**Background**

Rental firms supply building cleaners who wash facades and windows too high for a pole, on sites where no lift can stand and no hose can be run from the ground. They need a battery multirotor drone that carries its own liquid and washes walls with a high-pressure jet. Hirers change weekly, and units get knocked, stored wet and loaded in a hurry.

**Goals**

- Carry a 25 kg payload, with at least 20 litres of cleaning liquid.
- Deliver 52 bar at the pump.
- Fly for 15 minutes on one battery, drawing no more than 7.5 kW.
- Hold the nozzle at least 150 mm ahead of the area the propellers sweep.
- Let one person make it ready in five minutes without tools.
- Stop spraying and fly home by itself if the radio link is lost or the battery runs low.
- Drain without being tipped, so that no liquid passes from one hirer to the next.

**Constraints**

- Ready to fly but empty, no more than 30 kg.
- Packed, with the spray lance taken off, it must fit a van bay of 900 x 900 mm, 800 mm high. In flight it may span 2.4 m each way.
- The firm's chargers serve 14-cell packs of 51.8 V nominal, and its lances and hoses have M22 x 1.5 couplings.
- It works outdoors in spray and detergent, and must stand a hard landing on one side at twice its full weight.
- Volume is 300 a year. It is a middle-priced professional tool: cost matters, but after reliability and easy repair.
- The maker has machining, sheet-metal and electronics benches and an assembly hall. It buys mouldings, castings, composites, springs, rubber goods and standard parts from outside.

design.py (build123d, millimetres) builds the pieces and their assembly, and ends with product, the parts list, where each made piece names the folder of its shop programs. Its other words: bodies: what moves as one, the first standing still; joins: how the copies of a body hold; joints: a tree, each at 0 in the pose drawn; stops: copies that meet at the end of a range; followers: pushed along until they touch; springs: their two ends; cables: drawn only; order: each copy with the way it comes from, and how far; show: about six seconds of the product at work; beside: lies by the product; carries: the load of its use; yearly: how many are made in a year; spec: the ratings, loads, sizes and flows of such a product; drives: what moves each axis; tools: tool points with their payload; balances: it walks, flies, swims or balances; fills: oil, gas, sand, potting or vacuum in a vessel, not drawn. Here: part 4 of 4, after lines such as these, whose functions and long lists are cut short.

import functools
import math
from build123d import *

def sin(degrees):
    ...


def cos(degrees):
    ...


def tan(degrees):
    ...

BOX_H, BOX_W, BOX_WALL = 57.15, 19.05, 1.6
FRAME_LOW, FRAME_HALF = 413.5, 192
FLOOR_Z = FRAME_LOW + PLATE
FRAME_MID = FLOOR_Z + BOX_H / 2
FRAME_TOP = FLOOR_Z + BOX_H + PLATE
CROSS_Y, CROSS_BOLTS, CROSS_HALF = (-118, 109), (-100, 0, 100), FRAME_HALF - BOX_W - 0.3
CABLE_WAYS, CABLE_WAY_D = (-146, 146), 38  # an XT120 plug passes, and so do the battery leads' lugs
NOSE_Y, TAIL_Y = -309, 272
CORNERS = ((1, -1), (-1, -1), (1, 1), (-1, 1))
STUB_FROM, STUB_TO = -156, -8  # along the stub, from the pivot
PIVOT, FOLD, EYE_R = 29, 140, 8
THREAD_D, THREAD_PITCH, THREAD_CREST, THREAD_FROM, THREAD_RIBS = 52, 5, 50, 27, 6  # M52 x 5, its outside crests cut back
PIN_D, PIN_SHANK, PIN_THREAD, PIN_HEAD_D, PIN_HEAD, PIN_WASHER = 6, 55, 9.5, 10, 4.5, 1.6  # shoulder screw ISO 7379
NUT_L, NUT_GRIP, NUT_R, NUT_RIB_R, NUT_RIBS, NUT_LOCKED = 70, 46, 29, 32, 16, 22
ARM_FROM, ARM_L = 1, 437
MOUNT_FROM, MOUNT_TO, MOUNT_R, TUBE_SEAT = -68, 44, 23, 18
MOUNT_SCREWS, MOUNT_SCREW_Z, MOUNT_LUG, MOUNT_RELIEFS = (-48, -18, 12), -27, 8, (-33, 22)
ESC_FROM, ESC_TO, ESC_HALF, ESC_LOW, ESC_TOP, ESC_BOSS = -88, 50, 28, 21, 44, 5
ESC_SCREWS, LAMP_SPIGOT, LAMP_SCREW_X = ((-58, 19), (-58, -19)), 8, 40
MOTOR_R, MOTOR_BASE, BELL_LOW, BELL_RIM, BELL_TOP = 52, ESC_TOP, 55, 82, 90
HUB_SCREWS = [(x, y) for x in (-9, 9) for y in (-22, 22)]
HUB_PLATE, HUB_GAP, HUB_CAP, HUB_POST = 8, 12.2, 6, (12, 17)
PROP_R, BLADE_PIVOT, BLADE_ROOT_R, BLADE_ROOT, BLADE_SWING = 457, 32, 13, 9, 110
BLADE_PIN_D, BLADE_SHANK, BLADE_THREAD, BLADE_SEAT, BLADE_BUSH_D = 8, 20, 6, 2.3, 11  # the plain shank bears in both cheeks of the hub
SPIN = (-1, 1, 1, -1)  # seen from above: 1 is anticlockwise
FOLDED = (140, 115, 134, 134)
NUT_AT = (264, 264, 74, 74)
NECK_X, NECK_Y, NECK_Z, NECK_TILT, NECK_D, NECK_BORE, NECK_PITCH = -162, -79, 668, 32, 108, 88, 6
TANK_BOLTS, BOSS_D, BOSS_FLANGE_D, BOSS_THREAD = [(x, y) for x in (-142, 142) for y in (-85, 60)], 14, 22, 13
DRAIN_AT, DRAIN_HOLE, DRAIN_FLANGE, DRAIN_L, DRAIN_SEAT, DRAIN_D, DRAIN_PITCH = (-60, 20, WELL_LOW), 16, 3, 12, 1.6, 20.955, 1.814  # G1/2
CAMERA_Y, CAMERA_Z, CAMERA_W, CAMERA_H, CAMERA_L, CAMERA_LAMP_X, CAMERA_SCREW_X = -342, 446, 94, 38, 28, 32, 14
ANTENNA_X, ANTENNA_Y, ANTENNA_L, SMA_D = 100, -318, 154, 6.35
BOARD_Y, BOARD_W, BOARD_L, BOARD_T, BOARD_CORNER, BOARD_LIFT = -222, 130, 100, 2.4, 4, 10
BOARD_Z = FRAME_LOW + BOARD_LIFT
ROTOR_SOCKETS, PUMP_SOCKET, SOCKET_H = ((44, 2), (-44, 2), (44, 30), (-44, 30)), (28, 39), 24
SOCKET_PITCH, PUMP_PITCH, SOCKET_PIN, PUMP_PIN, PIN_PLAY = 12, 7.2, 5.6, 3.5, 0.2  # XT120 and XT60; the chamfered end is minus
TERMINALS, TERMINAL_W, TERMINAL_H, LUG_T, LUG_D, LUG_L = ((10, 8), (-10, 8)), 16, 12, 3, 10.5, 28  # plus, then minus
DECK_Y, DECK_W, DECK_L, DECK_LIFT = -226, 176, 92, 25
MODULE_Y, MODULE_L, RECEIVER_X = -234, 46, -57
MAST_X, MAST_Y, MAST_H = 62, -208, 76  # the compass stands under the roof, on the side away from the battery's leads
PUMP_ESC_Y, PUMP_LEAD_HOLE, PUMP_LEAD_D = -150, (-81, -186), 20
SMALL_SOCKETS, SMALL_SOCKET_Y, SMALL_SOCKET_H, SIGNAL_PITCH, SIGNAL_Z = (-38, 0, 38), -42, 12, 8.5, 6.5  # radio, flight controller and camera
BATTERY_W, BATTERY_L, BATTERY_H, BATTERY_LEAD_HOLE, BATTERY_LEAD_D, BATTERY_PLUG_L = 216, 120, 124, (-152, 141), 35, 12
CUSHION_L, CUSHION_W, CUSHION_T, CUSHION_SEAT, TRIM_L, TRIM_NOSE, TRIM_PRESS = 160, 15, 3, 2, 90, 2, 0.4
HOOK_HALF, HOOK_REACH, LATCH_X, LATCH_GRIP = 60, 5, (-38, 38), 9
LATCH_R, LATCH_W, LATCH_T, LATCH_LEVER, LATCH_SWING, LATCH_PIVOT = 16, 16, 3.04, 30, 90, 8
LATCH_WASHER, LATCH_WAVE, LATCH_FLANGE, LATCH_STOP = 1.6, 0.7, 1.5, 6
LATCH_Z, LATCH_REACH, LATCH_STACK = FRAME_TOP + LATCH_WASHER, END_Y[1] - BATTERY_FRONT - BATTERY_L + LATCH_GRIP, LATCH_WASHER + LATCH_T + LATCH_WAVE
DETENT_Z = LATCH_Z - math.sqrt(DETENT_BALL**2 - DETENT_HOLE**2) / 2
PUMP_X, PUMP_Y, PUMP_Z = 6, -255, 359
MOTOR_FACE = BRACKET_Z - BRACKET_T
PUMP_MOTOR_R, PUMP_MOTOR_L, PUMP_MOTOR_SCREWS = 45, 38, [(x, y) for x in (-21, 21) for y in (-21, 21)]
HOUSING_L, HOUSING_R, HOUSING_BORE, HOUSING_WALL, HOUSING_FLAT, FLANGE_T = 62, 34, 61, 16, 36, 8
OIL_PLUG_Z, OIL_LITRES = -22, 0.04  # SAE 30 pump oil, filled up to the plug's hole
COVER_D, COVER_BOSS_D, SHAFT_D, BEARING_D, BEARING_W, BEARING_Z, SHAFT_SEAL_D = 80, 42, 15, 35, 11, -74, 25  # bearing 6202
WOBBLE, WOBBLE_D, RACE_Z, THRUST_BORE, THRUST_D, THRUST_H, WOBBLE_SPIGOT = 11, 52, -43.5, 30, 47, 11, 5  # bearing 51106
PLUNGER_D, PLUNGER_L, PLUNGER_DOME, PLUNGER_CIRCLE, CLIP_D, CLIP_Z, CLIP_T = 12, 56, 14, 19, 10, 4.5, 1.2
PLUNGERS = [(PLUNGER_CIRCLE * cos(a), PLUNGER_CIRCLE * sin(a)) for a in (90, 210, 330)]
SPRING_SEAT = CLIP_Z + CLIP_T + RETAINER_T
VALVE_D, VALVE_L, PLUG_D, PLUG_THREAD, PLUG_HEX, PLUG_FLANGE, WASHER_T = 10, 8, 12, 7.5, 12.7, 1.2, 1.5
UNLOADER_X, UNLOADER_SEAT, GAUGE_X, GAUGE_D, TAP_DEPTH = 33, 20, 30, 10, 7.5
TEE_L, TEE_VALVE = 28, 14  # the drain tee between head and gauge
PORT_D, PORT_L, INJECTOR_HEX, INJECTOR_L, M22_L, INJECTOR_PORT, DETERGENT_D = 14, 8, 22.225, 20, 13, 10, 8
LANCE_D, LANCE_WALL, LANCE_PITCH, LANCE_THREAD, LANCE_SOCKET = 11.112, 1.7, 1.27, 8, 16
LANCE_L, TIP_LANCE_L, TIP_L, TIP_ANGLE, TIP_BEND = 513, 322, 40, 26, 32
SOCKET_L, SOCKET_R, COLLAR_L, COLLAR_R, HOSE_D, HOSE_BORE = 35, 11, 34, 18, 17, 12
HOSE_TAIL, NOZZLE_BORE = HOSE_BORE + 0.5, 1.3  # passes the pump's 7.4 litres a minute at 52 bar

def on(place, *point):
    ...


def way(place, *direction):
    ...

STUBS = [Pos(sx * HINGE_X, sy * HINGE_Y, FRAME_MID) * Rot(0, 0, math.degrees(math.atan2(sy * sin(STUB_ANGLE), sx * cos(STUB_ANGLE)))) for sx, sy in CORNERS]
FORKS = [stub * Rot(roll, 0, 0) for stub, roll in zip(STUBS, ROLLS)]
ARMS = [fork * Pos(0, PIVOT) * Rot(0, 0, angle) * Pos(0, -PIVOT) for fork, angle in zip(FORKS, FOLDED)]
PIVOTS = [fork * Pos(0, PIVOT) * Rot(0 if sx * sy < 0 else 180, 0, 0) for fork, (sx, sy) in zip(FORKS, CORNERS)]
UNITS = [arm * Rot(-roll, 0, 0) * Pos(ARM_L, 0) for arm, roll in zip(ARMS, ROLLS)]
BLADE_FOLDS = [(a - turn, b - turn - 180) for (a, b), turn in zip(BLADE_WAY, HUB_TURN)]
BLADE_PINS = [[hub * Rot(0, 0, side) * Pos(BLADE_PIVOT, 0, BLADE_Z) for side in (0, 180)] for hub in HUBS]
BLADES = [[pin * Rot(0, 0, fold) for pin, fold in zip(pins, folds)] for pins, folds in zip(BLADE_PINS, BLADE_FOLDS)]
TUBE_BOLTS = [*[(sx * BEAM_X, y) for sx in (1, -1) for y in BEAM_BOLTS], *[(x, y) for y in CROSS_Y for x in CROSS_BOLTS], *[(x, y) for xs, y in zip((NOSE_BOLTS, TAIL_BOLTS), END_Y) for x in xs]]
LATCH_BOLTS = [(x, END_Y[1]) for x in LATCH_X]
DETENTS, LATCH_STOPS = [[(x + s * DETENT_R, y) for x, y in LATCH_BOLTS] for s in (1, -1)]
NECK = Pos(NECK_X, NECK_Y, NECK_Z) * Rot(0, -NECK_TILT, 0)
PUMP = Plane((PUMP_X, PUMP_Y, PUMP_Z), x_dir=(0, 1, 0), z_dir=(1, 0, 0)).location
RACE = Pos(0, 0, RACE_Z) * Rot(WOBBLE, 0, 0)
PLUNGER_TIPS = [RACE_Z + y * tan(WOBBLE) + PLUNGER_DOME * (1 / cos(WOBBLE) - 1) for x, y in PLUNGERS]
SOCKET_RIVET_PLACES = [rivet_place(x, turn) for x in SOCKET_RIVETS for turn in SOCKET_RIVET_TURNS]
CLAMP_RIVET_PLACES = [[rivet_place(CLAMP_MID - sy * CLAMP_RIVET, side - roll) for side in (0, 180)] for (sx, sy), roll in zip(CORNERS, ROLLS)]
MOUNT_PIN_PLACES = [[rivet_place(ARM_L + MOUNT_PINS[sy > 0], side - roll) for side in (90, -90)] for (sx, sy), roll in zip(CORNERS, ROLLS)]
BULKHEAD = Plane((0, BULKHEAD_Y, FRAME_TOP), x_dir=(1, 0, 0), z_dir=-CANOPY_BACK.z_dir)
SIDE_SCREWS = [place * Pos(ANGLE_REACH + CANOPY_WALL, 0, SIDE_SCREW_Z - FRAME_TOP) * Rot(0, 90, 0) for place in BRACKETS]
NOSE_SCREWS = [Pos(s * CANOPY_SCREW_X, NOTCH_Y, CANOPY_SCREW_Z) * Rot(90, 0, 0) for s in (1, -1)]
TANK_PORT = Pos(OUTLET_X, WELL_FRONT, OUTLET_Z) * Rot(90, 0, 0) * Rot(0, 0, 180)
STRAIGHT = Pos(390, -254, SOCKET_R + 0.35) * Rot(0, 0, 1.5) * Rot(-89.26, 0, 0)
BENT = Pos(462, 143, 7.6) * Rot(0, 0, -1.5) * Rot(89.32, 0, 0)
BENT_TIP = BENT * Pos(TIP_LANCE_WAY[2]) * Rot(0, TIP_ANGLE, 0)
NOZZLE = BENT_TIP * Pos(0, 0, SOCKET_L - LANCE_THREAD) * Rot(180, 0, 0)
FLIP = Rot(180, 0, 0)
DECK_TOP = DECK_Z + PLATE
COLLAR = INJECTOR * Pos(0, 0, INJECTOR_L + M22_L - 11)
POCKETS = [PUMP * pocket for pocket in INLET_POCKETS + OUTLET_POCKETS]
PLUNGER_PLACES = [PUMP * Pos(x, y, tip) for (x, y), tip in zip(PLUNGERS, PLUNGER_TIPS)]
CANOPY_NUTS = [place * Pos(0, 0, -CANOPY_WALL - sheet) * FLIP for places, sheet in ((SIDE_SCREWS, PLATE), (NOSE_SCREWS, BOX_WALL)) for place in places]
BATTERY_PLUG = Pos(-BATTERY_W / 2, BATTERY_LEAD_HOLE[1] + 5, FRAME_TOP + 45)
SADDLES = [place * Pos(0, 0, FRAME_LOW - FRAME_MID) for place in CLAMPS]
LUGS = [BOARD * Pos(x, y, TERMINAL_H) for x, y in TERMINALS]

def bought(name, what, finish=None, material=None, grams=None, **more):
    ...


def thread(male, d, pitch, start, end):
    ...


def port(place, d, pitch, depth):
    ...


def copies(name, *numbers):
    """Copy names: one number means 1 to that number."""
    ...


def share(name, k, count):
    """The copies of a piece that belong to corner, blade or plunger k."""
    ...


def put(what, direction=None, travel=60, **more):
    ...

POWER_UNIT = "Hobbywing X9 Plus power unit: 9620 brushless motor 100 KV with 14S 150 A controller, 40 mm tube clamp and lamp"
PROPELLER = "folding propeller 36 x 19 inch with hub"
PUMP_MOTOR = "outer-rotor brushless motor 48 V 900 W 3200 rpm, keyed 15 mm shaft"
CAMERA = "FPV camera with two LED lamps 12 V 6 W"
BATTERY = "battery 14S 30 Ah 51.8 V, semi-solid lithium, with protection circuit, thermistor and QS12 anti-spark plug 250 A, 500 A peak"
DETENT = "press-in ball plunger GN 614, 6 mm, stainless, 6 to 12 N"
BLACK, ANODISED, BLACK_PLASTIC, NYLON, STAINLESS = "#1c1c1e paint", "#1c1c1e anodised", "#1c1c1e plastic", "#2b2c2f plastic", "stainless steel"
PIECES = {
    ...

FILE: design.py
    **bought("Stub tube", "carbon fibre tube 40 x 36, cut and drilled", NYLON, "carbon fibre", 55), **bought("Arm tube", "carbon fibre tube 40 x 36, cut and drilled, long", NYLON, "carbon fibre", 153),
    **bought("Motor mount", POWER_UNIT, BLACK, "aluminium", 250, threads=[thread(False, 4, 0.7, (x, -1, MOUNT_SCREW_Z), (x, -MOUNT_LUG, MOUNT_SCREW_Z)) for x in MOUNT_SCREWS]
             + [port(Pos(x, y, ESC_LOW), 3, 0.5, 7) for x, y in ESC_SCREWS]),
    **bought("Speed controller", POWER_UNIT, BLACK, "aluminium", 240), **bought("Motor base", POWER_UNIT, BLACK, "aluminium", 110),
    **bought("Motor stator", POWER_UNIT, "steel", "steel", 340), **bought("Motor winding", POWER_UNIT, "copper", "copper", 200), **bought("Motor bearing", POWER_UNIT, "steel", "steel", 22),
    **bought("Motor bell", POWER_UNIT, BLACK, "aluminium", 300, threads=[port(Pos(x, y, BELL_TOP), 4, 0.7, 8) for x, y in HUB_SCREWS]),
    **bought("Lamp lens", POWER_UNIT, "clear", "PC", 14), **bought("Lamp core", POWER_UNIT, "#e6e08a plastic", "PC", 18, threads=[port(Pos(s * 18.5, 0, LAMP_SCREW_X - MOUNT_TO) * Rot(0, 90 * s, 0), 3, 0.5, 6) for s in (1, -1)]),
    **bought("Controller screw", "ISO4762 M3x30", STAINLESS), **bought("Lamp screw", "ISO7380 M3x8", STAINLESS),
    **bought("Mount pin", "spring pin ISO 8752 3 x 4", "blackened steel", "stainless steel", 0.14), **bought("Nut O-ring", "ORING 40x2", material="rubber EPDM"),
    **bought("Propeller hub", PROPELLER, BLACK, "aluminium", 80, threads=[port(Pos(s * BLADE_PIVOT, 0, HUB_PLATE - BLADE_SEAT), 6, 1, HUB_PLATE - BLADE_SEAT) for s in (1, -1)]),
    **bought("Clockwise blade", "propeller blade 36 x 19 inch, clockwise", "#3a3b3e plastic", "PA6-GF30", 85),
    **bought("Anticlockwise blade", "propeller blade 36 x 19 inch, anticlockwise", "#3a3b3e plastic", "PA6-GF30", 85),
    **bought("Corner bolt", "ISO4762 M4x12", STAINLESS), **bought("Frame bolt", "ISO4762 M4x12", STAINLESS), **bought("Floor bolt", "ISO4762 M4x12", STAINLESS),
    **bought("Saddle bolt", "ISO4762 M4x20", STAINLESS), **bought("Pinch screw", "ISO4762 M4x20", STAINLESS), **bought("Rod bolt", "ISO4762 M4x55", STAINLESS),
    **bought("Stay nut", "ISO10511 M4"), **bought("Hinge nut", "ISO7040 M5", STAINLESS),
    **bought("Latch bolt", "ISO4762 M4x16", STAINLESS), **bought("Latch washer", "NYLON M8"), **bought("Latch spring", "DIN137 M8", STAINLESS), **bought("Latch stop", f"STANDOFF M3x{LATCH_STOP}"),
    **bought("Detent body", DETENT, STAINLESS, "stainless steel", 0.6), **bought("Detent ball", DETENT, STAINLESS, "stainless steel", 0.5),
    **bought("Edge trim", f"rubber edge trim for 2 mm sheet, {TRIM_L} long", "black rubber", "rubber EPDM", 2.5),
    **bought("Hinge pin", "shoulder screw ISO 7379 6 x 55, M5", STAINLESS, "stainless steel", 16, threads=[thread(True, 5, 0.8, (0, 0, -PIN_SHANK), (0, 0, -PIN_SHANK - PIN_THREAD))]),
    **bought("Hinge washer", "ISO7089 M6", STAINLESS), **bought("Spring washer", "conical spring washer DIN 6796 M6", STAINLESS, "stainless steel", 1.4),
    **bought("Fork rivet", "blind rivet 4 x 10 ISO 15983", "stainless steel", "stainless steel", 1, set=True),
    **bought("Clamp rivet", "blind rivet 4 x 10 ISO 15983", "stainless steel", "stainless steel", 1, set=True),
    **bought("Knuckle rivet", "blind rivet 4 x 10 ISO 15983", "stainless steel", "stainless steel", 1, set=True),
    **bought("Mount screw", "ISO4762 M4x16", STAINLESS), **bought("Hub screw", "ISO4762 M4x12", STAINLESS), **bought("Stay screw", "ISO4762 M4x12"), **bought("Hanger screw", "ISO4762 M4x10"),
    **bought("Blade bolt", "propeller shoulder screw 8 x 20, M6, class 12.9, nickel plated", STAINLESS, "alloy steel", 12, threads=[thread(True, 6, 1, (0, 0, -BLADE_SHANK), (0, 0, -BLADE_SHANK - BLADE_THREAD))]),
    **bought("Blade washer", "NYLON M8", BLACK_PLASTIC), **bought("Blade bush", "sintered bronze bush 8 x 11 x 9", "bronze", "sintered bronze", 2.6),
    **bought("Tank boss", "spin-weld boss 14 mm with a blind M6 brass insert", "#e9e9e6 plastic", "HDPE", 7, threads=[port(FLIP, 6, 1, BOSS_THREAD)]), **bought("Tank screw", "ISO4762 M6x12", STAINLESS),
    **bought("Drain spigot", "spin-weld tank spigot G1/2", "#e9e9e6 plastic", "HDPE", 5, threads=[thread(True, DRAIN_D, DRAIN_PITCH, (0, 0, -DRAIN_FLANGE), (0, 0, -DRAIN_FLANGE - DRAIN_L))]),
    **bought("Drain cap", "screw cap G1/2", BLACK_PLASTIC, "PP", 5, threads=[port(Pos(0, 0, DRAIN_L), DRAIN_D, DRAIN_PITCH, DRAIN_L)]), **bought("Drain gasket", "flat gasket 12 x 21 x 2", "black rubber", "rubber EPDM", 0.5),
    **bought("Bulkhead nut", "CLINCH M3"), **bought("Bulkhead screw", "ISO7380 M3x8", STAINLESS), **bought("Mast screw", "ISO7380 M3x8"),
    **bought("Canopy screw", "ISO7380 M3x8", STAINLESS), **bought("Canopy nut", "CLINCH M3"), **bought("Camera screw", "ISO7380 M3x8"), **bought("Board screw", "ISO7380 M3x8"), **bought("Deck screw", "ISO7380 M3x8"),
    **bought("Board standoff", f"STANDOFF M3x{BOARD_LIFT}"), **bought("Deck standoff", f"STANDOFF M3x{DECK_LIFT}"),
    **bought("Pump motor screw", "ISO10642 M4x14"), **bought("Flange screw", "ISO4762 M5x25", STAINLESS), **bought("Head bolt", "ISO4762 M6x50", STAINLESS), **bought("Oil plug", "ISO4762 M6x8", STAINLESS),
    **bought("Tank vent", "umbrella valve 24 mm, opens at 5 mbar", "black rubber", "rubber EPDM", 2), **bought("Outlet grommet", "top-hat grommet 16 x 22", "black rubber", "rubber EPDM", 4),
    **bought("Battery grommet", "cable grommet 30 x 35", "black rubber", "rubber EPDM", 2), **bought("Pump grommet", "cable grommet 15 x 20", "black rubber", "rubber EPDM", 1.5),
    **bought("Cable bush", "snap-in cable bush 38 x 19", BLACK_PLASTIC, "PA6", 2.3), **bought("Nose bush", "snap-in cable bush 10 x 19", BLACK_PLASTIC, "PA6", 0.7),
    **bought("Outlet strainer", "push-in tank elbow with strainer, 12 mm tail", "#e9e9e6 plastic", "PP", 12),
    **bought("Suction hose", "suction hose 12 x 17", "#e4e4dc plastic", "silicone", 32, tube=HOSE_D), **bought("Hose clip", "open ear clip 17 mm", STAINLESS, "stainless steel", 2, flexible=True),
    **bought("Detergent hose", "hose 8 x 11", "#dcdcc8 plastic", "silicone", 5, tube=11),
    **bought("Camera", CAMERA, BLACK_PLASTIC, "ABS", 85, threads=[thread(False, 3, 0.5, (s * CAMERA_SCREW_X, CAMERA_L / 2, FLOOR_Z - CAMERA_Z), (s * CAMERA_SCREW_X, CAMERA_L / 2, FLOOR_Z - CAMERA_Z + 8)) for s in (1, -1)]),
    **bought("Camera lamp", CAMERA, "chrome", "PC", 2),
    **bought("Antenna", "2.4 GHz rod antenna with SMA bulkhead", BLACK_PLASTIC, "ABS", 18, threads=[thread(True, SMA_D, 0.706, (0, 0, 0), (0, 0, 8))]),
    **bought("Antenna nut", "SMA nut 1/4-36", "brass", "brass", 0.4, threads=[thread(False, SMA_D, 0.706, (0, 0, 0), (0, 0, 2))]),
    **bought("Rotor connector", "XT120 board socket with plug, 120 A peak", "#e8b818 plastic", "PA6", 18), **bought("Pump connector", "XT60 board socket with plug, 60 A", "#e8b818 plastic", "PA6", 7),
    **bought("Battery connector", "board power terminal M8, 16 x 16, 350 A, 600 A peak", "tin", "brass", 22, threads=[port(Pos(0, 0, TERMINAL_H), 8, 1.25, TERMINAL_H - 1)]),
    **bought("Battery lug", "tubular cable lug 25 mm2, M8", "tin", "copper", 9), **bought("Terminal screw", "ISO7380 M8x12", STAINLESS),
    **bought("Compass mast", f"GNSS mast {MAST_H} mm, M3 foot", BLACK, "carbon fibre", 12, threads=[port(FLIP, 3, 0.5, 9)]),
    **bought("Pump controller", "brushless motor controller 14S 40 A, potted", BLACK, "aluminium", 75),
    **bought("Flight controller", "flight controller with gyroscopes and barometer, 5 V 3 W", BLACK, "aluminium", 87),
    **bought("Radio receiver", "2.4 GHz control and video receiver, 12 V 3 W", BLACK_PLASTIC, "ABS", 30), **bought("Satellite receiver", "GNSS receiver with compass, 5 V 0.5 W", BLACK_PLASTIC, "ABS", 25),
    **bought("Battery", BATTERY, "#303236 plastic", "PC", 6170), **bought("Battery plug", BATTERY, "#e8b818 plastic", "PA6", 30),
    **bought("Pump stator", PUMP_MOTOR, BLACK, "steel", 400, threads=[port(Pos(x, y), 4, 0.7, 7) for x, y in PUMP_MOTOR_SCREWS]), **bought("Pump rotor", PUMP_MOTOR, BLACK, "steel", 260),
    **bought("Bearing outer ring", "BEARING 6202"), **bought("Bearing inner ring", "BEARING 6202"), **bought("Thrust bearing", "thrust ball bearing 51106", "steel", "steel", 63),
    **bought("Shaft seal", "shaft seal 15 x 25 x 5", "black rubber", "rubber NBR", 3), **bought("Cover O-ring", "ORING 57.5x2", material="rubber NBR"),
    **bought("Shaft key", "parallel key DIN 6885 5 x 5 x 10", "steel", "steel", 1), **bought("Plunger clip", "DIN6799 10"),
    **bought("Oil seal", "rod oil seal 12 x 18 x 5", "black rubber", "rubber NBR", 1), **bought("Water seal", "U-cup pressure seal 12 x 18 x 5", "black rubber", "rubber NBR", 1),
    **bought("Check valve", "check valve cartridge 10 x 8, 100 bar", "white plastic", "acetal (POM)", 2),
    **bought("Plug washer", "sealing washer DIN 7603 12 x 15.5", "copper", "copper", 1), **bought("Outlet washer", "sealing washer DIN 7603 14 x 18", "copper", "copper", 1),
    **bought("Oil washer", "sealing washer DIN 7603 6 x 10", "copper", "copper", 0.4),
    **bought("Unloader", "unloader valve cartridge M12 x 1 with its seals, 52 bar", "brass", "brass", 24, threads=[thread(True, PLUG_D, 1, (0, 0, 0), (0, 0, -6))]),
    **bought("Drain tee", "gauge tee M10 x 1 with hand drain valve, 100 bar", "brass", "brass", 50, threads=[thread(True, 10, 1, (0, 0, 0), (0, 0, -6)), port(Pos(0, 0, TEE_L), GAUGE_D, 1, TAP_DEPTH)]),
    **bought("Pressure gauge", "pressure gauge 40 mm, 100 bar, M10 x 1", "stainless steel", "stainless steel", 70, threads=[thread(True, 10, 1, (0, 0, 0), (0, 0, -6))]),
    **bought("Inlet elbow", "hose elbow M12 x 1 with air valve, 12 mm tail", BLACK_PLASTIC, "PA6", 10, threads=[thread(True, PLUG_D, 1, (0, 0, 0), (0, 0, -6))]),
    **bought("Detergent elbow", "hose elbow M8 x 1 with ball check, 8 mm tail", BLACK_PLASTIC, "PA6", 5, threads=[thread(True, DETERGENT_D, 1, (0, 0, 0), (0, 0, -4.5))]),
    **bought("Outlet collar", "M22 x 1.5 coupling with 7/16-20 UNF nipple", BLACK_PLASTIC, "brass", 55,
             threads=[thread(False, 22, 1.5, (0, 0, 0), (0, 0, 11)), thread(True, LANCE_D, LANCE_PITCH, (0, 0, COLLAR_L - 7), (0, 0, COLLAR_L - 7 + LANCE_THREAD))]),
    **bought("Lance collar", "M22 x 1.5 coupling with 7/16 inch solder socket", BLACK_PLASTIC, "brass", 55, threads=[thread(False, 22, 1.5, (0, 0, 0), (0, 0, 11))]),
    **bought("Quick socket", "1/4 inch quick coupling socket, 7/16-20 UNF", "brass", "brass", 52, threads=[port(FLIP, LANCE_D, LANCE_PITCH, LANCE_THREAD + 2)]),
    **bought("Quick plug", "1/4 inch quick coupling plug, 7/16-20 UNF", "stainless steel", "stainless steel", 22, threads=[port(FLIP, LANCE_D, LANCE_PITCH, LANCE_THREAD + 2)]),
    **bought("Nozzle", f"0 degree quick nozzle, {NOZZLE_BORE} mm", "#c0282e plastic", "stainless steel", 14),
}

NAMES = ("front left", "front right", "rear left", "rear right")
FOUR, THREE, SKIDS = range(4), range(3), ("Left skid-1", "Right skid-1")
UNIT_PARTS = [[f"{name}-{k + 1}" for name in ("Motor mount", "Speed controller", "Motor base", "Motor stator", "Motor winding", "Lamp lens", "Lamp core")] + share("Motor bearing", k, 2) for k in FOUR]
BLADE_NAMES = [share("Anticlockwise blade" if SPIN[k] > 0 else "Clockwise blade", k // 2, 2) for k in FOUR]
NUT_STARTS, NUT_FREE = THREAD_FROM + THREAD_RIBS * THREAD_PITCH, ARM_L + ESC_FROM - NUT_L
SPREAD = {f"{NAMES[k]} blade {i + 1}": -BLADE_FOLDS[k][i] for k in FOUR for i in (0, 1)}
FOLD_ENDS = (FOLD, FOLD, FOLD, 135.3)  # the rear right arm ends on the front right propeller; a degree further its hub meets the filler neck
STROKE, PRESSURE = 2 * PLUNGER_CIRCLE * tan(WOBBLE), 52
X, Y, Z, LEFTWARD, FORWARD, DOWN = (1, 0, 0), (0, 1, 0), (0, 0, 1), (-1, 0, 0), (0, -1, 0), (0, 0, -1)

BODIES, JOINTS, STOPS, JOINS = {"frame": ["Bottom plate-1"]}, [], [], []
for k, name in enumerate(NAMES):
    over = {f"{NAMES[k + 2]} arm": -FOLDED[k + 2]} if k < 2 else {}  # a front arm lies under the rear one
    n, arm, opened = k + 1, f"{name} arm", {**over, f"{name} arm": -FOLDED[k]}
    BODIES[arm] = [f"Hinge knuckle-{n}", f"Arm tube-{n}", f"Lead guide-{n}", f"Knuckle rivet-{n}", *share("Hinge bush", k, 2), *share("Mount screw", k, 3), *share("Mount pin", k, 2),
                   *share("Controller screw", k, 2), *share("Lamp screw", k, 2), *UNIT_PARTS[k]]
    BODIES[f"{name} nut"] = [f"Sleeve nut-{n}", f"Nut O-ring-{n}"]
    BODIES[f"{name} rotor"] = [f"Motor bell-{n}", f"Propeller hub-{n}", *share("Hub screw", k, 4), *share("Blade bolt", k, 2), *share("Blade washer", k, 4)]
    JOINTS += [
        {"name": arm, "type": "hinge", "on": "frame", "moves": arm, "at": on(FORKS[k], 0, PIVOT, 0), "axis": way(FORKS[k], 0, 0, 1), "range": [-FOLDED[k], FOLD_ENDS[k] - FOLDED[k]],
         "holds_by": [f"Hinge bush-{2 * k + 1}", f"Hinge fork-{n}"], **({"after": over} if over else {})},
        # The nut slides along the tube, but goes its last 35 mm only by seven turns on the thread
        {"name": f"{name} nut", "type": "turn-slide", "on": arm, "moves": f"{name} nut", "at": on(ARMS[k], NUT_AT[k], 0, 0), "axis": way(ARMS[k], 1, 0, 0),
         "range": [NUT_LOCKED - NUT_AT[k], NUT_FREE - NUT_AT[k]], "after": opened, "holds_by": [f"Nut O-ring-{n}", f"Arm tube-{n}"]},
        {"name": f"{name} rotor", "type": "hinge", "on": arm, "moves": f"{name} rotor", "at": on(UNITS[k], 0, 0, BELL_LOW), "axis": way(UNITS[k], 0, 0, 1), "after": opened}]
    STOPS.append({"joint": arm, "at": -FOLDED[k], "between": [f"Arm tube-{n}", f"Hinge fork-{n}"]})
    if FOLD_ENDS[k] == FOLD:
        STOPS.append({"joint": arm, "at": FOLD - FOLDED[k], "between": [f"Hinge knuckle-{n}", f"Hinge fork-{n}"]})
    for i in (0, 1):
        blade_name, fold = f"{name} blade {i + 1}", BLADE_FOLDS[k][i]
        BODIES[blade_name] = [BLADE_NAMES[k][i], f"Blade bush-{2 * k + i + 1}"]
        JOINS.append([*BODIES[blade_name][::-1], "press"])
        JOINTS.append({"name": blade_name, "type": "hinge", "on": f"{name} rotor", "moves": blade_name, "at": on(BLADES[k][i], 0, 0, 0), "axis": way(UNITS[k], 0, 0, 1),
                       "range": [-BLADE_SWING - fold, BLADE_SWING - fold], "after": {**opened, f"{name} blade {2 - i}": -BLADE_FOLDS[k][1 - i]},
                       "holds_by": [f"Blade washer-{4 * k + 2 * i + 2}", BLADE_NAMES[k][i]]})
    JOINS += [*[[r, f"Stub tube-{n}", "stake"] for r in share("Fork rivet", k, 6) + share("Clamp rivet", k, 2)], [f"Knuckle rivet-{n}", f"Arm tube-{n}", "stake"], [f"Hinge knuckle-{n}", f"Arm tube-{n}", "glue"],
              *[[b, f"Hinge knuckle-{n}", "press"] for b in share("Hinge bush", k, 2)], [f"Motor mount-{n}", f"Arm tube-{n}", "clamp"],
              [f"Motor stator-{n}", f"Motor base-{n}", "press"], [f"Lamp lens-{n}", f"Lamp core-{n}", "glue"],
              *[[p, f"Motor mount-{n}", "press"] for p in share("Mount pin", k, 2)], [f"Lead guide-{n}", f"Arm tube-{n}", "press"], [f"Lead guide-{n + 4}", f"Stub tube-{n}", "press"],
              [f"Stub clamp-{n}", f"Stub tube-{n}", "glue"], [f"Skid saddle-{n}", SKIDS[k % 2], "clamp"],
              [f"Board standoff-{n}", "Bottom plate-1", "press"], [f"Deck standoff-{n}", "Top plate-1", "press"], [f"Rotor connector-{n}", "Distribution board-1", "solder"]]
BODIES["pump shaft"] = ["Pump rotor-1", "Shaft key-1", "Wobble plate-1", "Thrust bearing-1", "Bearing inner ring-1"]
BODIES["cap"] = ["Filler cap-1", "Tank vent-1", "Cap gasket-1"]
BODIES["drain"] = ["Drain cap-1", "Drain gasket-1"]
JOINTS += [{"name": "pump shaft", "type": "hinge", "on": "frame", "moves": "pump shaft", "at": on(PUMP, 0, 0, BEARING_Z), "axis": X},
           {"name": "cap", "type": "screw", "on": "frame", "moves": "cap", "at": on(NECK, 0, 0, 0), "axis": way(NECK, 0, 0, 1), "pitch": NECK_PITCH, "range": [0, 900], "comes_out": True, "after": {"rear right arm": -FOLDED[3]}},
           {"name": "drain", "type": "screw", "on": "frame", "moves": "drain", "at": DRAIN_AT, "axis": DOWN, "pitch": DRAIN_PITCH, "range": [0, 2160], "comes_out": True}]
for n, (x, y) in enumerate(LATCH_BOLTS, 1):
    BODIES[f"latch {n}"], BODIES[f"detent {n}"] = [f"Battery latch-{n}"], [f"Detent ball-{n}"]
    JOINTS += [{"name": f"latch {n}", "type": "hinge", "on": "frame", "moves": f"latch {n}", "at": (x, y, LATCH_Z), "axis": Z, "range": [0, LATCH_SWING], "holds_by": [f"Detent ball-{n}", f"Battery latch-{n}"]},
               {"name": f"detent {n}", "type": "slide", "on": "frame", "moves": f"detent {n}", "at": (*DETENTS[n - 1], DETENT_Z), "axis": Z, "range": [-1.2, 0.1]}]
    STOPS += [{"joint": f"latch {n}", "at": at, "between": [f"Battery latch-{n}", f"Latch stop-{n}"]} for at in (0, LATCH_SWING)]
    JOINS += [[f"Latch stop-{n}", "Top plate-1", "press"], [f"Detent body-{n}", "Top plate-1", "press"], [f"Edge trim-{n}", "Top plate-1", "glue"], [f"Battery connector-{n}", "Distribution board-1", "solder"]]
for k in THREE:
    n, top = k + 1, PLUNGER_TIPS[0] - PLUNGER_TIPS[k]
    BODIES[f"plunger {n}"] = [f"Plunger-{n}", f"Plunger clip-{n}", f"Spring retainer-{n}"]
    JOINTS.append({"name": f"plunger {n}", "type": "slide", "on": "frame", "moves": f"plunger {n}", "at": on(PLUNGER_PLACES[k], 0, 0, 0), "axis": X, "range": [top - STROKE - 0.1, top + 0.1]})
    JOINS += [[f"Plunger guide-{n}", "Pump housing-1", "press"], [f"Oil seal-{n}", "Pump housing-1", "press"], [f"Water seal-{n}", "Pump head-1", "press"], [f"Plunger clip-{n}", f"Plunger-{n}", "snap"]]
# The tank's bosses and drain are spin-welded. The lance is silver-soldered before the coupling's grip goes on
# Screws in tapped holes go in with thread locker; gauge, drain tee, elbows, oil plug and couplings with thread sealant
JOINS += [*[[p, "Top plate-1", "glue"] for p in copies("Tank pad", 2)], *[["Tank-1", p, "rests"] for p in copies("Tank pad", 2)],
          *[[b, "Tank-1", "weld"] for b in [*copies("Tank boss", 4), "Drain spigot-1"]], ["Drain gasket-1", "Drain cap-1", "press"], ["Straight lance-1", "Lance collar-1", "solder"],
          *[[m, "Deck-1", "glue"] for m in ("Flight controller-1", "Radio receiver-1")], ["Satellite receiver-1", "Compass mast-1", "glue"], ["Pump controller-1", "Bottom plate-1", "glue"],
          *[[f"Battery pad-{n}", seat, "glue"] for n, seat in enumerate(["Bottom plate-1", "Bottom plate-1", "Cross member-2"], 1)],
          ["Canopy seal-1", "Bulkhead-1", "glue"], *[[b, "Top plate-1", "press"] for b in copies("Bulkhead nut", 3)], ["Pump connector-1", "Distribution board-1", "solder"],
          ["Tank vent-1", "Filler cap-1", "snap"], ["Cap gasket-1", "Filler cap-1", "press"], ["Outlet grommet-1", "Tank-1", "snap"],
          *[[f"Canopy nut-{n}", sheet, "press"] for n, sheet in enumerate([*copies("Canopy bracket", 2), "Nose member-1", "Nose member-1"], 1)],
          *[[b, f"Cross member-{k + 1}", "snap"] for k in (0, 1) for b in share("Cable bush", k, 2)], ["Nose bush-1", "Nose member-1", "snap"],
          ["Battery grommet-1", "Top plate-1", "snap"], ["Pump grommet-1", "Bottom plate-1", "snap"], ["Outlet strainer-1", "Outlet grommet-1", "press"],
          ["Suction hose-1", "Outlet strainer-1", "press"], ["Suction hose-1", "Inlet elbow-1", "press"], *[[c, "Suction hose-1", "crimp"] for c in copies("Hose clip", 2)],
          ["Detergent hose-1", "Detergent elbow-1", "press"], ["Nozzle-1", "Quick socket-3", "snap"],  # locked by balls under a sliding sleeve
          ["Shaft seal-1", "Bearing cover-1", "press"], ["Bearing outer ring-1", "Bearing cover-1", "press"], ["Bearing inner ring-1", "Pump rotor-1", "press"], ["Thrust bearing-1", "Wobble plate-1", "press"]]


def stub_steps(k):
    n, inward = k + 1, way(FORKS[k], -1, 0, 0)
    return [{"group": f"stub {n}", "steps": [put(f"Hinge fork-{n}"), put(f"Stub tube-{n}", inward, 80),
                                             *[put(r, way(FORKS[k] * spot, 0, 0, 1), 12) for r, spot in zip(share("Fork rivet", k, 6), SOCKET_RIVET_PLACES)], put(f"Stub clamp-{n}", inward, 60),
                                             *[put(r, way(FORKS[k] * spot, 0, 0, 1), 15) for r, spot in zip(share("Clamp rivet", k, 2), CLAMP_RIVET_PLACES[k])], put(f"Lead guide-{n + 4}", inward, 20)]},
            put(f"@stub {n}", DOWN, 20), put(share("Corner bolt", k, 4), Z, 15)]


def arm_steps(k):
    n, out, up, pin_up, pin_down = k + 1, way(ARMS[k], 1, 0, 0), way(UNITS[k], 0, 0, 1), way(PIVOTS[k], 0, 0, 1), way(PIVOTS[k], 0, 0, -1)
    propeller = [put(f"Propeller hub-{n}")]
    for i, place in enumerate(BLADES[k]):
        side = way(BLADE_PINS[k][i], 1, 0, 0)
        blade = {"group": f"blade {2 * k + i + 1}", "steps": [put(BLADE_NAMES[k][i]), put(f"Blade bush-{2 * k + i + 1}", up, 12)]}
        propeller += [blade, put(f"@{blade['group']}", way(place, 1, 0, 0), 40), put(share("Blade washer", 2 * k + i, 2), side, 25), put(f"Blade bolt-{2 * k + i + 1}", up, 30)]
    return [{"group": f"arm {n}", "steps": [
        put(f"Hinge knuckle-{n}"), put(f"Hinge bush-{2 * k + 1}", way(ARMS[k], 0, 0, 1), 15), put(f"Hinge bush-{2 * k + 2}", way(ARMS[k], 0, 0, -1), 15),
        {"group": f"tube {n}", "steps": [put(f"Arm tube-{n}"), put(f"Lead guide-{n}", way(ARMS[k], -1, 0, 0), 20)]}, put(f"@tube {n}", way(ARMS[k], 0, -1, 0), 30), put(f"Knuckle rivet-{n}", way(ARMS[k], 0, 1, 0), 25),
        {"group": f"nut {n}", "steps": [put(f"Sleeve nut-{n}"), put(f"Nut O-ring-{n}", out, 15)]}, put(f"@nut {n}", out, ARM_L + TUBE_SEAT - NUT_AT[k]),
        put([*UNIT_PARTS[k], f"Motor bell-{n}"], out, 90), *[put(p, way(ARMS[k] * spot, 0, 0, 1), 10) for p, spot in zip(share("Mount pin", k, 2), MOUNT_PIN_PLACES[k])], put(share("Controller screw", k, 2), up, 35),
        put([*share("Mount screw", k, 3), f"Lamp screw-{2 * k + 1}"], way(UNITS[k], 0, 1, 0), 20), put(f"Lamp screw-{2 * k + 2}", way(UNITS[k], 0, -1, 0), 10),
        put(f"Propeller hub-{n}", up, 30), put(share("Hub screw", k, 4), up, 30), *propeller[1:]]},
        put(f"@arm {n}", way(FORKS[k], 1, 0.6, 0), 60), put(f"Spring washer-{n}", pin_up, 10), put(f"Hinge pin-{n}", pin_up, 70),
        put(f"Hinge washer-{n}", pin_down, 15), put(f"Hinge nut-{n}", pin_down, 15)]


PUMP_STEPS = [
    {"group": "cover", "steps": [put("Bearing cover-1"), put("Shaft seal-1", LEFTWARD, 10), put(["Bearing outer ring-1", "Bearing inner ring-1"], X, 25), put("Cover O-ring-1", X, 10)]},
    {"group": "housing", "steps": [
        put("Pump housing-1"), put(copies("Plunger guide", 3), LEFTWARD, 60), put(copies("Oil seal", 3), X, 10), put("Oil washer-1", Y, 5), put("Oil plug-1", Y, 10),
        put(["Top plunger spring-1", *copies("Plunger spring", 2)], LEFTWARD, 50),
        *[step for n in (1, 2, 3) for step in ({"group": f"plunger {n}", "steps": [put(f"Plunger-{n}"), put(f"Plunger clip-{n}", FORWARD, 20), put(f"Spring retainer-{n}", X, 55)]}, put(f"@plunger {n}", LEFTWARD, 80))]]},
    {"group": "head", "steps": [
        put("Pump head-1"), put(copies("Water seal", 3), LEFTWARD, 10),
        *[step for n, place in enumerate(POCKETS, 1) for step in (put(f"{part}-{n}", way(place, 0, 0, 1), 30) for part in ("Check valve", "Plug washer", "Valve plug"))],
        put("Unloader-1", X, 25), put("Drain tee-1", DOWN, 10), put("Pressure gauge-1", DOWN, 10), put("Inlet elbow-1", Y, 10), put("Outlet washer-1", FORWARD, 10), put("Injector body-1", FORWARD, 15),
        put("Detergent elbow-1", X, 10), put("Detergent hose-1", DOWN, 25), put("Outlet collar-1", FORWARD, 15), put("Quick socket-1", FORWARD, 15)]},
    {"group": "pump", "steps": [
        put("Pump bracket-1"), put(["Pump stator-1", "Pump rotor-1"], LEFTWARD, 40), put(copies("Pump motor screw", 4), X, 20), put("@cover", X, 35), put("Shaft key-1", way(PUMP, 1, 0, 0), 6),
        put("Wobble plate-1", X, 20), put("Thrust bearing-1", way(PUMP * RACE, 0, 0, 1), 10), put("@housing", X, 40), put(copies("Flange screw", 4), X, 85),
        put(copies("Seal spacer", 3), X, 20), put("@head", X, 25), put(copies("Head bolt", 4), X, 55),
        put("Stay rod-1", DOWN, 15), put("Pump stay-1", path=[[0, 0, -3], [0, 40, 0]]), put("Rod bolt-1", X, 60), put("Stay nut-1", LEFTWARD, 15)]}]

# The frame is built on its top plate: each sleeve and corner is screwed on at once, and the box tubes drop over the sleeves
FRAME_BOLTS = copies("Frame bolt", len(TUBE_BOLTS))
ORDER = [
    put("Top plate-1"), put([*copies("Deck standoff", 4), *copies("Latch stop", 2), *copies("Bulkhead nut", 3)], DOWN, 30), put("Battery grommet-1", Z, 8), put(copies("Tank pad", 2), Z, 10),
    put("Edge trim-1", LEFTWARD, 10), put("Edge trim-2", X, 10), *[put([f"Detent body-{n}", f"Detent ball-{n}"], Z, 10) for n in (1, 2)],
    *[step for n in (1, 2) for step in ({"group": f"bracket {n}", "steps": [put(f"Canopy bracket-{n}"), put(f"Canopy nut-{n}", way(CANOPY_NUTS[n - 1], 0, 0, 1), 4)]}, put(f"@bracket {n}", Z, 10))],
    *[step for n, bolt in enumerate(FRAME_BOLTS, 1) for step in (put(f"Bolt sleeve-{n}", DOWN, 10), put(bolt, Z, 15))],
    *[step for k in FOUR for step in stub_steps(k)],
    {"group": "nose", "steps": [put("Nose member-1"), *[put(f"Canopy nut-{n}", path=[[0, 3, 0], [20 * s, 0, 0]]) for n, s in ((3, 1), (4, -1))], put("Nose bush-1", Y, 24)]}, put("@nose", DOWN),
    *[step for k in (0, 1) for step in ({"group": f"cross {k + 1}", "steps": [put(f"Cross member-{k + 1}"), put(share("Cable bush", k, 2), Y, 24)]}, put(f"@cross {k + 1}", DOWN))],
    put([*copies("Side beam", 2), "Tail member-1"], DOWN), put(copies("Bolt sleeve", len(TUBE_BOLTS) + 1, len(TUBE_BOLTS) + 2), DOWN), put("Battery pad-3", Y, 10),
    {"group": "floor", "steps": [put("Bottom plate-1"), put(copies("Board standoff", 4), DOWN, 12), put("Pump grommet-1", DOWN, 8), put([*copies("Battery pad", 2), "Pump controller-1"], Z, 10),
                                 put(copies("Antenna", 2), DOWN, 12), put(copies("Antenna nut", 2), Z, 10)]},
    put("@floor", DOWN, 30), put(copies("Floor bolt", len(TUBE_BOLTS + LATCH_BOLTS)), DOWN, 15),
    *[step for n in (1, 2) for step in ({"group": f"skid {n}", "steps": [put(SKIDS[n - 1]), *[put(f"Skid saddle-{k}", way(STUBS[k - 1], -1, 0, 0), 60) for k in (n, n + 2)]]}, put(f"@skid {n}", DOWN, 30))],
    put(copies("Saddle bolt", 16), DOWN, 25), *[put(share("Pinch screw", k, 2), way(SADDLES[k], 0, 1, 0), 22) for k in FOUR],
    *PUMP_STEPS, put("@pump", DOWN, 30), put([*copies("Hanger screw", 2), "Stay screw-1"], Z, 15), put("Stay nut-2", DOWN, 10),
    {"group": "board", "steps": [put("Distribution board-1"), put([*copies("Rotor connector", 4), *copies("Battery connector", 2), "Pump connector-1"], Z, 10)]},
    put("@board", Z, 60), put(copies("Board screw", 4), Z, 10), put(copies("Battery lug", 2), Z, 10), put(copies("Terminal screw", 2), Z, 15),
    {"group": "bulkhead", "steps": [put("Bulkhead-1"), put("Canopy seal-1", BULKHEAD.z_dir, 10)]}, put("@bulkhead", Z, 10), put(copies("Bulkhead screw", 3), Z, 10),
    {"group": "cap", "steps": [put("Filler cap-1"), put("Tank vent-1", way(NECK, 0, 0, -1), 25), put("Cap gasket-1", way(NECK, 0, 0, -1), 20)]},
    {"group": "drain", "steps": [put("Drain cap-1"), put("Drain gasket-1", Z, 15)]},
    {"group": "tank", "steps": [put("Tank-1"), put([*copies("Tank boss", 4), "Drain spigot-1"], DOWN, 15), put("@drain", DOWN, 15)]},
    put("@tank", Z, 320), put(copies("Tank screw", 4), DOWN, 15), put("@cap", way(NECK, 0, 0, 1), 20, lead=NECK_PITCH, at=on(NECK, 0, 0, 0)), put("Outlet grommet-1", FORWARD, 12), put("Outlet strainer-1", FORWARD, 50),
    put("Suction hose-1", in_place="threaded"), put(copies("Hose clip", 2), in_place="opened"),  # the hose is bent and pushed over both tails
    # Each arm's leads are drawn in and plugged to the board while the nose is still open
    *[step for k in FOUR for step in arm_steps(k)],
    {"group": "deck", "steps": [put("Deck-1"), put("Compass mast-1", Z, 10), put("Mast screw-1", DOWN, 10), put(["Flight controller-1", "Radio receiver-1", "Satellite receiver-1"], Z, 10)]},
    put("@deck", FORWARD, 100), put(copies("Deck screw", 4), Z, 10),
    put("Canopy-1", FORWARD, 200), *[put(f"Canopy screw-{n}", way(place, 0, 0, 1), 12) for n, place in enumerate(SIDE_SCREWS + NOSE_SCREWS, 1)],
    put(["Camera-1", *copies("Camera lamp", 2)], FORWARD, 40), put(copies("Camera screw", 2), DOWN, 10),
    put(["Battery-1", "Battery plug-1"], path=[[0, HOOK_REACH + 0.5, 0], [0, 0, 62]]),
    *[put(copies(name, 2), Z, 75) for name in ("Latch washer", "Battery latch", "Latch spring", "Latch bush", "Latch bolt")],
    {"group": "straight lance", "steps": [put("Straight lance-1"), put("Lance collar-1", way(STRAIGHT, 0, 0, 1), 20), put("Quick socket-2", way(STRAIGHT, 0, 0, -1), 15)]}, put("@straight lance", Z, 40),
    {"group": "bent lance", "steps": [put("Bent lance-1"), put("Quick plug-1", way(BENT, 0, 0, -1), 15), put("Quick socket-3", way(BENT_TIP, 0, 0, 1), 15), put("Nozzle-1", way(BENT_TIP, 0, 0, 1), 22)]},
    put("@bent lance", Z, 40)]


def laid(body, corners, radius):
    """A cable's way on one body: straights between the corners, and a bend of one radius at each."""
    corners = [Vector(c) for c in corners]
    ways = [(b - a).normalized() for a, b in zip(corners, corners[1:])]
    points = [(corners[0], ways[0])]
    for corner, a, b in zip(corners[1:], ways, ways[1:]):
        half = a.get_angle(b) / 2
        middle = [(corner + (b - a).normalized() * radius * (1 / cos(half) - 1), (a + b).normalized())] if half > 20 else []
        points += [(corner - a * radius * tan(half), a), *middle, (corner + b * radius * tan(half), b)]
    return [[body, [round(v, 2) for v in point], [round(v, 3) for v in heading]] for point, heading in [*points, (corners[-1], ways[-1])]]

def cable(d, finish, *corners):
    return {"d": d, "finish": finish, "through": laid("frame", corners, BEND_RATIO * d)}


def arm_cable(k, d, corners, across, up, riser):
    """From the nose into the stub, round the pivot, and along the arm to the underside of the controller.
    In the arm the three leads lie in a loose twist, which gives and takes the length that folding asks."""
    sx, sy = CORNERS[k]
    _, _, high = on(FORKS[k], STUB_FROM, across, up)
    lane, level = CABLE_WAYS[1] + (across - 7) * 1.2, FRAME_MID + up
    alongside = [(sx * x, y, z) for x, y, z in ((100, CROSS_Y[0] - 47, level + 6), (lane + 6, CROSS_Y[0] - 34, level), (lane + 6, CROSS_Y[0] + 30, level), (lane, 0, level + 16),
                                                (lane - 12, CROSS_Y[1] - 30, level), (lane - 12, CROSS_Y[1] + 20, high))] if sy > 0 else []
    frame = laid("frame", [*corners, *alongside, on(FORKS[k], STUB_FROM - (20 if sy > 0 else 36), across, up), on(FORKS[k], -2, across, up)], BEND_RATIO * d)
    arm, radius, start = f"{NAMES[k]} arm", math.hypot(across, up), math.degrees(math.atan2(up, across))
    twist = [[arm, on(ARMS[k], TWIST_FROM + TWIST_PITCH * a / 360, radius * cos(start + a), radius * sin(start + a)),
              way(ARMS[k], TWIST_PITCH / 2 / math.pi, -radius * sin(start + a), radius * cos(start + a))] for a in range(90, 360 * TWISTS, 90)]
    end = [on(ARMS[k], x, across, up) for x in (ARM_L - 85, ARM_L - 70)] + [on(UNITS[k], x, riser, z) for x, z in ((-20, -1), (TUBE_SEAT + 11, -1), (TUBE_SEAT + 11, MOUNT_R))]
    mouth = laid(arm, [on(ARMS[k], x, across, up) for x in (2, TWIST_FROM - 10)], 0)
    return {"d": d, "finish": DARK, "through": frame + mouth + [[body, [round(v, 2) for v in point], [round(v, 3) for v in Vector(heading).normalized()]] for body, point, heading in twist] + laid(arm, end, BEND_RATIO * d)}


def signal_lead(k, low):
    """From socket k of the flight controller over the deck's rear edge, down to this height."""
    x = (k - 3.5) * SIGNAL_PITCH
    return [(x, SIGNAL_Y, SIGNAL_LEVEL), (x, DECK_Y + DECK_L / 2 + 8, SIGNAL_LEVEL), (x, DECK_Y + DECK_L / 2 + 8, low)]


RED, DARK, BEND_RATIO = "#b02020 plastic", "black rubber", 3.3
ROTOR_LEAD, BATTERY_LEAD, TWIST_FROM, TWIST_PITCH, TWISTS = 6.3, 10, 30, 104, 3  # 8 AWG and 25 mm2
POLES_UP, BOARD_TOP = ((1, RED), (-1, DARK)), BOARD_Z + BOARD_T
PLUG_TOP, SIGNAL_Y, SIGNAL_LEVEL = BOARD_TOP + SOCKET_H, MODULE_Y + MODULE_L / 2 - 3, DECK_TOP + SIGNAL_Z
SMALL_PLUGS = [(x, BOARD_Y + SMALL_SOCKET_Y) for x in SMALL_SOCKETS]
CAMERA_BACK, CAMERA_BEND, PUMP_ESC_Z = CAMERA_Y + CAMERA_L, NOSE_Y + BOX_W + 10, FLOOR_Z + 11

CABLES = []
for k, (x, y) in enumerate(ROTOR_SOCKETS):
    for pole, _ in POLES_UP:
        foot = (x, BOARD_Y + y - pole * SOCKET_PITCH / 2)
        CABLES.append(arm_cable(k, ROTOR_LEAD, [(*foot, PLUG_TOP), (*foot, PLUG_TOP + (43 if CORNERS[k][1] > 0 > pole else 34))], 9, 3.7 * pole, 3.4 * pole))
    CABLES.append(arm_cable(k, 3, signal_lead((6, 1, 5, 2)[k], FRAME_TOP - 12), 3, 0, 8.6))
for (pole, colour), lug in zip(POLES_UP, LUGS):
    apart, bend = (BATTERY_LEAD / 2 + 0.2) * pole, BEND_RATIO * BATTERY_LEAD
    (x, y, z), end, level = on(BATTERY_PLUG, -BATTERY_PLUG_L, -apart - 4, 0), on(lug, 0, LUG_L, LUG_D / 2), FRAME_MID + apart
    CABLES.append(cable(BATTERY_LEAD, colour, (x, y, z), (x - bend - 0.1, y, z), (x - bend - 0.1, y, level), (x - bend - 0.1, CROSS_Y[1] - 30, level), (CABLE_WAYS[0] + 7, CROSS_Y[0] + 45, level),
                        (CABLE_WAYS[0] + 7, CROSS_Y[0] - 29, level), (end[0], CROSS_Y[0] - 29, level), end))
    foot, y = (PUMP_SOCKET[0], BOARD_Y + PUMP_SOCKET[1] - pole * PUMP_PITCH / 2), PUMP_ESC_Y - 2 * pole
    CABLES.append(cable(3.5, colour, (*foot, PLUG_TOP), (*foot, PLUG_TOP + 14), (56, y, PLUG_TOP + 7), (56, y, PUMP_ESC_Z), (39, y, PUMP_ESC_Z)))
for phase in (-1, 0, 1):
    x, y, z = PUMP_LEAD_HOLE[0] + 3.5 * phase, PUMP_ESC_Y - 4 * phase, PUMP_Z + 4 * phase
    CABLES.append(cable(3, DARK, (-39, y, PUMP_ESC_Z), (x, y, PUMP_ESC_Z), (x, PUMP_LEAD_HOLE[1], PUMP_ESC_Z + 3), (x, PUMP_LEAD_HOLE[1], z), on(PUMP, PUMP_MOTOR_R - 1, 4 * phase, MOTOR_FACE - 4.5)))
for s in (1, -1):
    x = RECEIVER_X + 6 * s
    CABLES.append(cable(2, DARK, (x, MODULE_Y - MODULE_L / 2, SIGNAL_LEVEL), (x, DECK_Y - DECK_L / 2 - 12, SIGNAL_LEVEL), (s * ANTENNA_X, ANTENNA_Y, FRAME_TOP + 10), (s * ANTENNA_X, ANTENNA_Y, FRAME_LOW + 8)))
CABLES += [
    cable(2.5, DARK, *signal_lead(3, FRAME_TOP + 14), (*SMALL_PLUGS[1], FRAME_TOP + 14), (*SMALL_PLUGS[1], BOARD_TOP + SMALL_SOCKET_H)),
    cable(2.5, DARK, *signal_lead(4, FRAME_TOP - 8), (24, PUMP_ESC_Y - 4, FRAME_TOP - 22), (24, PUMP_ESC_Y - 4, FLOOR_Z + 13)),
    cable(2, DARK, signal_lead(7, 0)[0], (3.5 * SIGNAL_PITCH, MAST_Y + 8, SIGNAL_LEVEL), (MAST_X - 30, MAST_Y, DECK_TOP + MAST_H + 5), (MAST_X - 20, MAST_Y, DECK_TOP + MAST_H + 5)),
    cable(2, DARK, signal_lead(0, 0)[0], (-3.5 * SIGNAL_PITCH, SIGNAL_Y + 14, SIGNAL_LEVEL), (RECEIVER_X + SIGNAL_PITCH, SIGNAL_Y + 14, SIGNAL_LEVEL), (RECEIVER_X + SIGNAL_PITCH, SIGNAL_Y, SIGNAL_LEVEL)),
    *[cable(2.5, DARK, (x, SIGNAL_Y, SIGNAL_LEVEL), (x, DECK_Y + DECK_L / 2 + 8, SIGNAL_LEVEL), (x, DECK_Y + DECK_L / 2 + 8, FRAME_TOP + 14), *end) for x, end in (
        (RECEIVER_X, [(*SMALL_PLUGS[0], FRAME_TOP + 14), (*SMALL_PLUGS[0], BOARD_TOP + SMALL_SOCKET_H)]),
        (RECEIVER_X - SIGNAL_PITCH, [(-40, CAMERA_BEND + 30, FRAME_TOP + 10), (-2, CAMERA_BEND, CAMERA_Z), (-2, CAMERA_BACK, CAMERA_Z)]))],
    cable(2.5, DARK, (*SMALL_PLUGS[2], BOARD_TOP + SMALL_SOCKET_H), (*SMALL_PLUGS[2], CAMERA_Z + 3), (2, CAMERA_BEND, CAMERA_Z), (2, CAMERA_BACK, CAMERA_Z))]

product = {
    "name": "Facade cleaning spray drone",
    "yearly": 300,
    "pieces": PIECES,
    "bodies": BODIES,
    "joins": JOINS,
    "joints": JOINTS,
    "stops": STOPS,
    "followers": [{"joint": f"plunger {n}", "between": [f"Plunger-{n}", "Thrust bearing-1"], "toward": -1} for n in (1, 2, 3)]
    + [{"joint": f"detent {n}", "between": [f"Detent ball-{n}", f"Battery latch-{n}"], "toward": 1} for n in (1, 2)],
    "springs": [{"copy": copy, "from": [f"plunger {k + 1}", on(PLUNGER_PLACES[k], 0, 0, SPRING_SEAT)], "to": ["frame", on(PUMP, *PLUNGERS[k], -HOUSING_WALL)]}
                for k, copy in enumerate(["Top plunger spring-1", *copies("Plunger spring", 2)])],
    "drives": [*[{"joint": f"{name} rotor", "by": [f"Motor stator-{k + 1}", f"Motor bell-{k + 1}"], "rated": 4.5, "peak": 10, "speed": 25200} for k, name in enumerate(NAMES)],
               {"joint": "pump shaft", "by": ["Pump stator-1", "Pump rotor-1"], "rated": 2.6, "peak": 5, "speed": 19200}],
    "tools": [{"on": "Tank-1", "at": [0, 0, FRAME_MID], "payload_kg": 25}],
    "balances": True,
    "carries": [{"on": ["Tank-1"], "newtons": 245}],
    "fills": [{"in": "Pump housing-1", "of": "mineral oil", "litres": OIL_LITRES}],
    "beside": ["Straight lance-1", "Quick socket-2", "Lance collar-1", "Bent lance-1", "Quick plug-1", "Quick socket-3", "Nozzle-1"],
    # Rails:  51.8 V (58.8 full) from the battery: 145 A in loaded hover with the pump, 440 A for seconds. Two 25 mm2 leads are bolted to the distribution board,
    #         where a suppressor clamps the bus. The battery's plug is the isolator.
    #         Three 100 V converters, each behind its own fuse, so that no short takes another rail down: 5 V 0.7 A for the flight controller, which passes it
    #         on to the satellite receiver; 12 V 0.25 A for the radio receiver; 12 V 0.5 A for the camera and its lamps.
    # Rotors: each motor hangs on the 150 A controller under it and draws 32 A in hover, 105 A at peak, by a plus and a minus 8 AWG lead from its socket on the
    #         board; a signal lead from the flight controller sets its speed and feeds nothing. All three run in the arm, in a black braided sleeve. These feeds have
    #         no fuse, since a lost rotor drops a quadcopter. The motors have no brake or encoder.
    # Pump:   a 30 A fuse on the board, two 2.5 mm2 leads to the 40 A controller, three phases to the motor, and a signal lead from the flight controller.
    #         The controller stops the pump when its current falls because the tank is empty.
    #         On the ground, with the rotors disarmed, a drain command lets the pump run empty for a few seconds.
    # Sensors: gyroscopes in the flight controller; the pack's voltage from the board's divider, in the 5 V lead; satellite receiver and radio by one lead each;
    #         the camera's video to the radio receiver, and two coaxial leads from there to the antennas.
    # Stop:   a lost link or a low battery stops the pump only. The rotors run on: the aircraft hovers, backs away from the wall, returns and lands.
    #         Only the pilot's guarded emergency switch, or disarming on the ground, stops all five controllers.
    "cables": CABLES,
    "order": ORDER,
    "show": [{"move": {f"{NAMES[k]} arm": -FOLDED[k] for k in (2, 3)}, "seconds": 1}, {"move": {f"{NAMES[k]} arm": -FOLDED[k] for k in (0, 1)}, "seconds": 1},
             {"move": {f"{name} nut.slide": NUT_STARTS - x for name, x in zip(NAMES, NUT_AT)}, "seconds": 0.5},
             {"move": {**{f"{name} nut.slide": NUT_LOCKED - x for name, x in zip(NAMES, NUT_AT)}, **{f"{name} nut.turn": 360 * (NUT_LOCKED - NUT_STARTS) / THREAD_PITCH for name in NAMES}}, "seconds": 0.8},
             {"move": SPREAD, "seconds": 1},
             {"move": {**{f"{name} rotor": 1440 * spin for name, spin in zip(NAMES, SPIN)}, "pump shaft": 1440}, "light": True, "seconds": 3, "steady": True}],
    "spec": {"grams": 26200, "size": [None, None, 690], "volts": 51.8, "watts": 7500, "run_hours": 0.25, "mates": [["Injector body-1", "M22x1.5"]],
             "flows": [{"of": "water", "bar": PRESSURE, "in": on(TANK_PORT, 0, 0, -6), "out": on(COLLAR, 0, 0, COLLAR_L + SOCKET_L - 10), "bore": 2},
                       {"of": "water", "bar": PRESSURE, "in": on(STRAIGHT, 0, 0, LANCE_L + 6), "out": on(STRAIGHT, 0, 0, -20), "bore": 5},
                       {"of": "water", "bar": PRESSURE, "in": on(BENT, 0, 0, -20), "out": on(NOZZLE, 0, 0, -5), "bore": 1}],
             "work": [{"drive": "pump shaft", "by": "motor", "out": "plunger 1", "travel": round(STROKE, 1), "newtons": round(PRESSURE / 10 * math.pi * PLUNGER_D**2 / 4), "rated": 2600}],
             "loads": [{"in": "Pump head-1", "bar": PRESSURE}, {"in": "Straight lance-1", "bar": PRESSURE}, {"in": "Bent lance-1", "bar": PRESSURE}]},
}
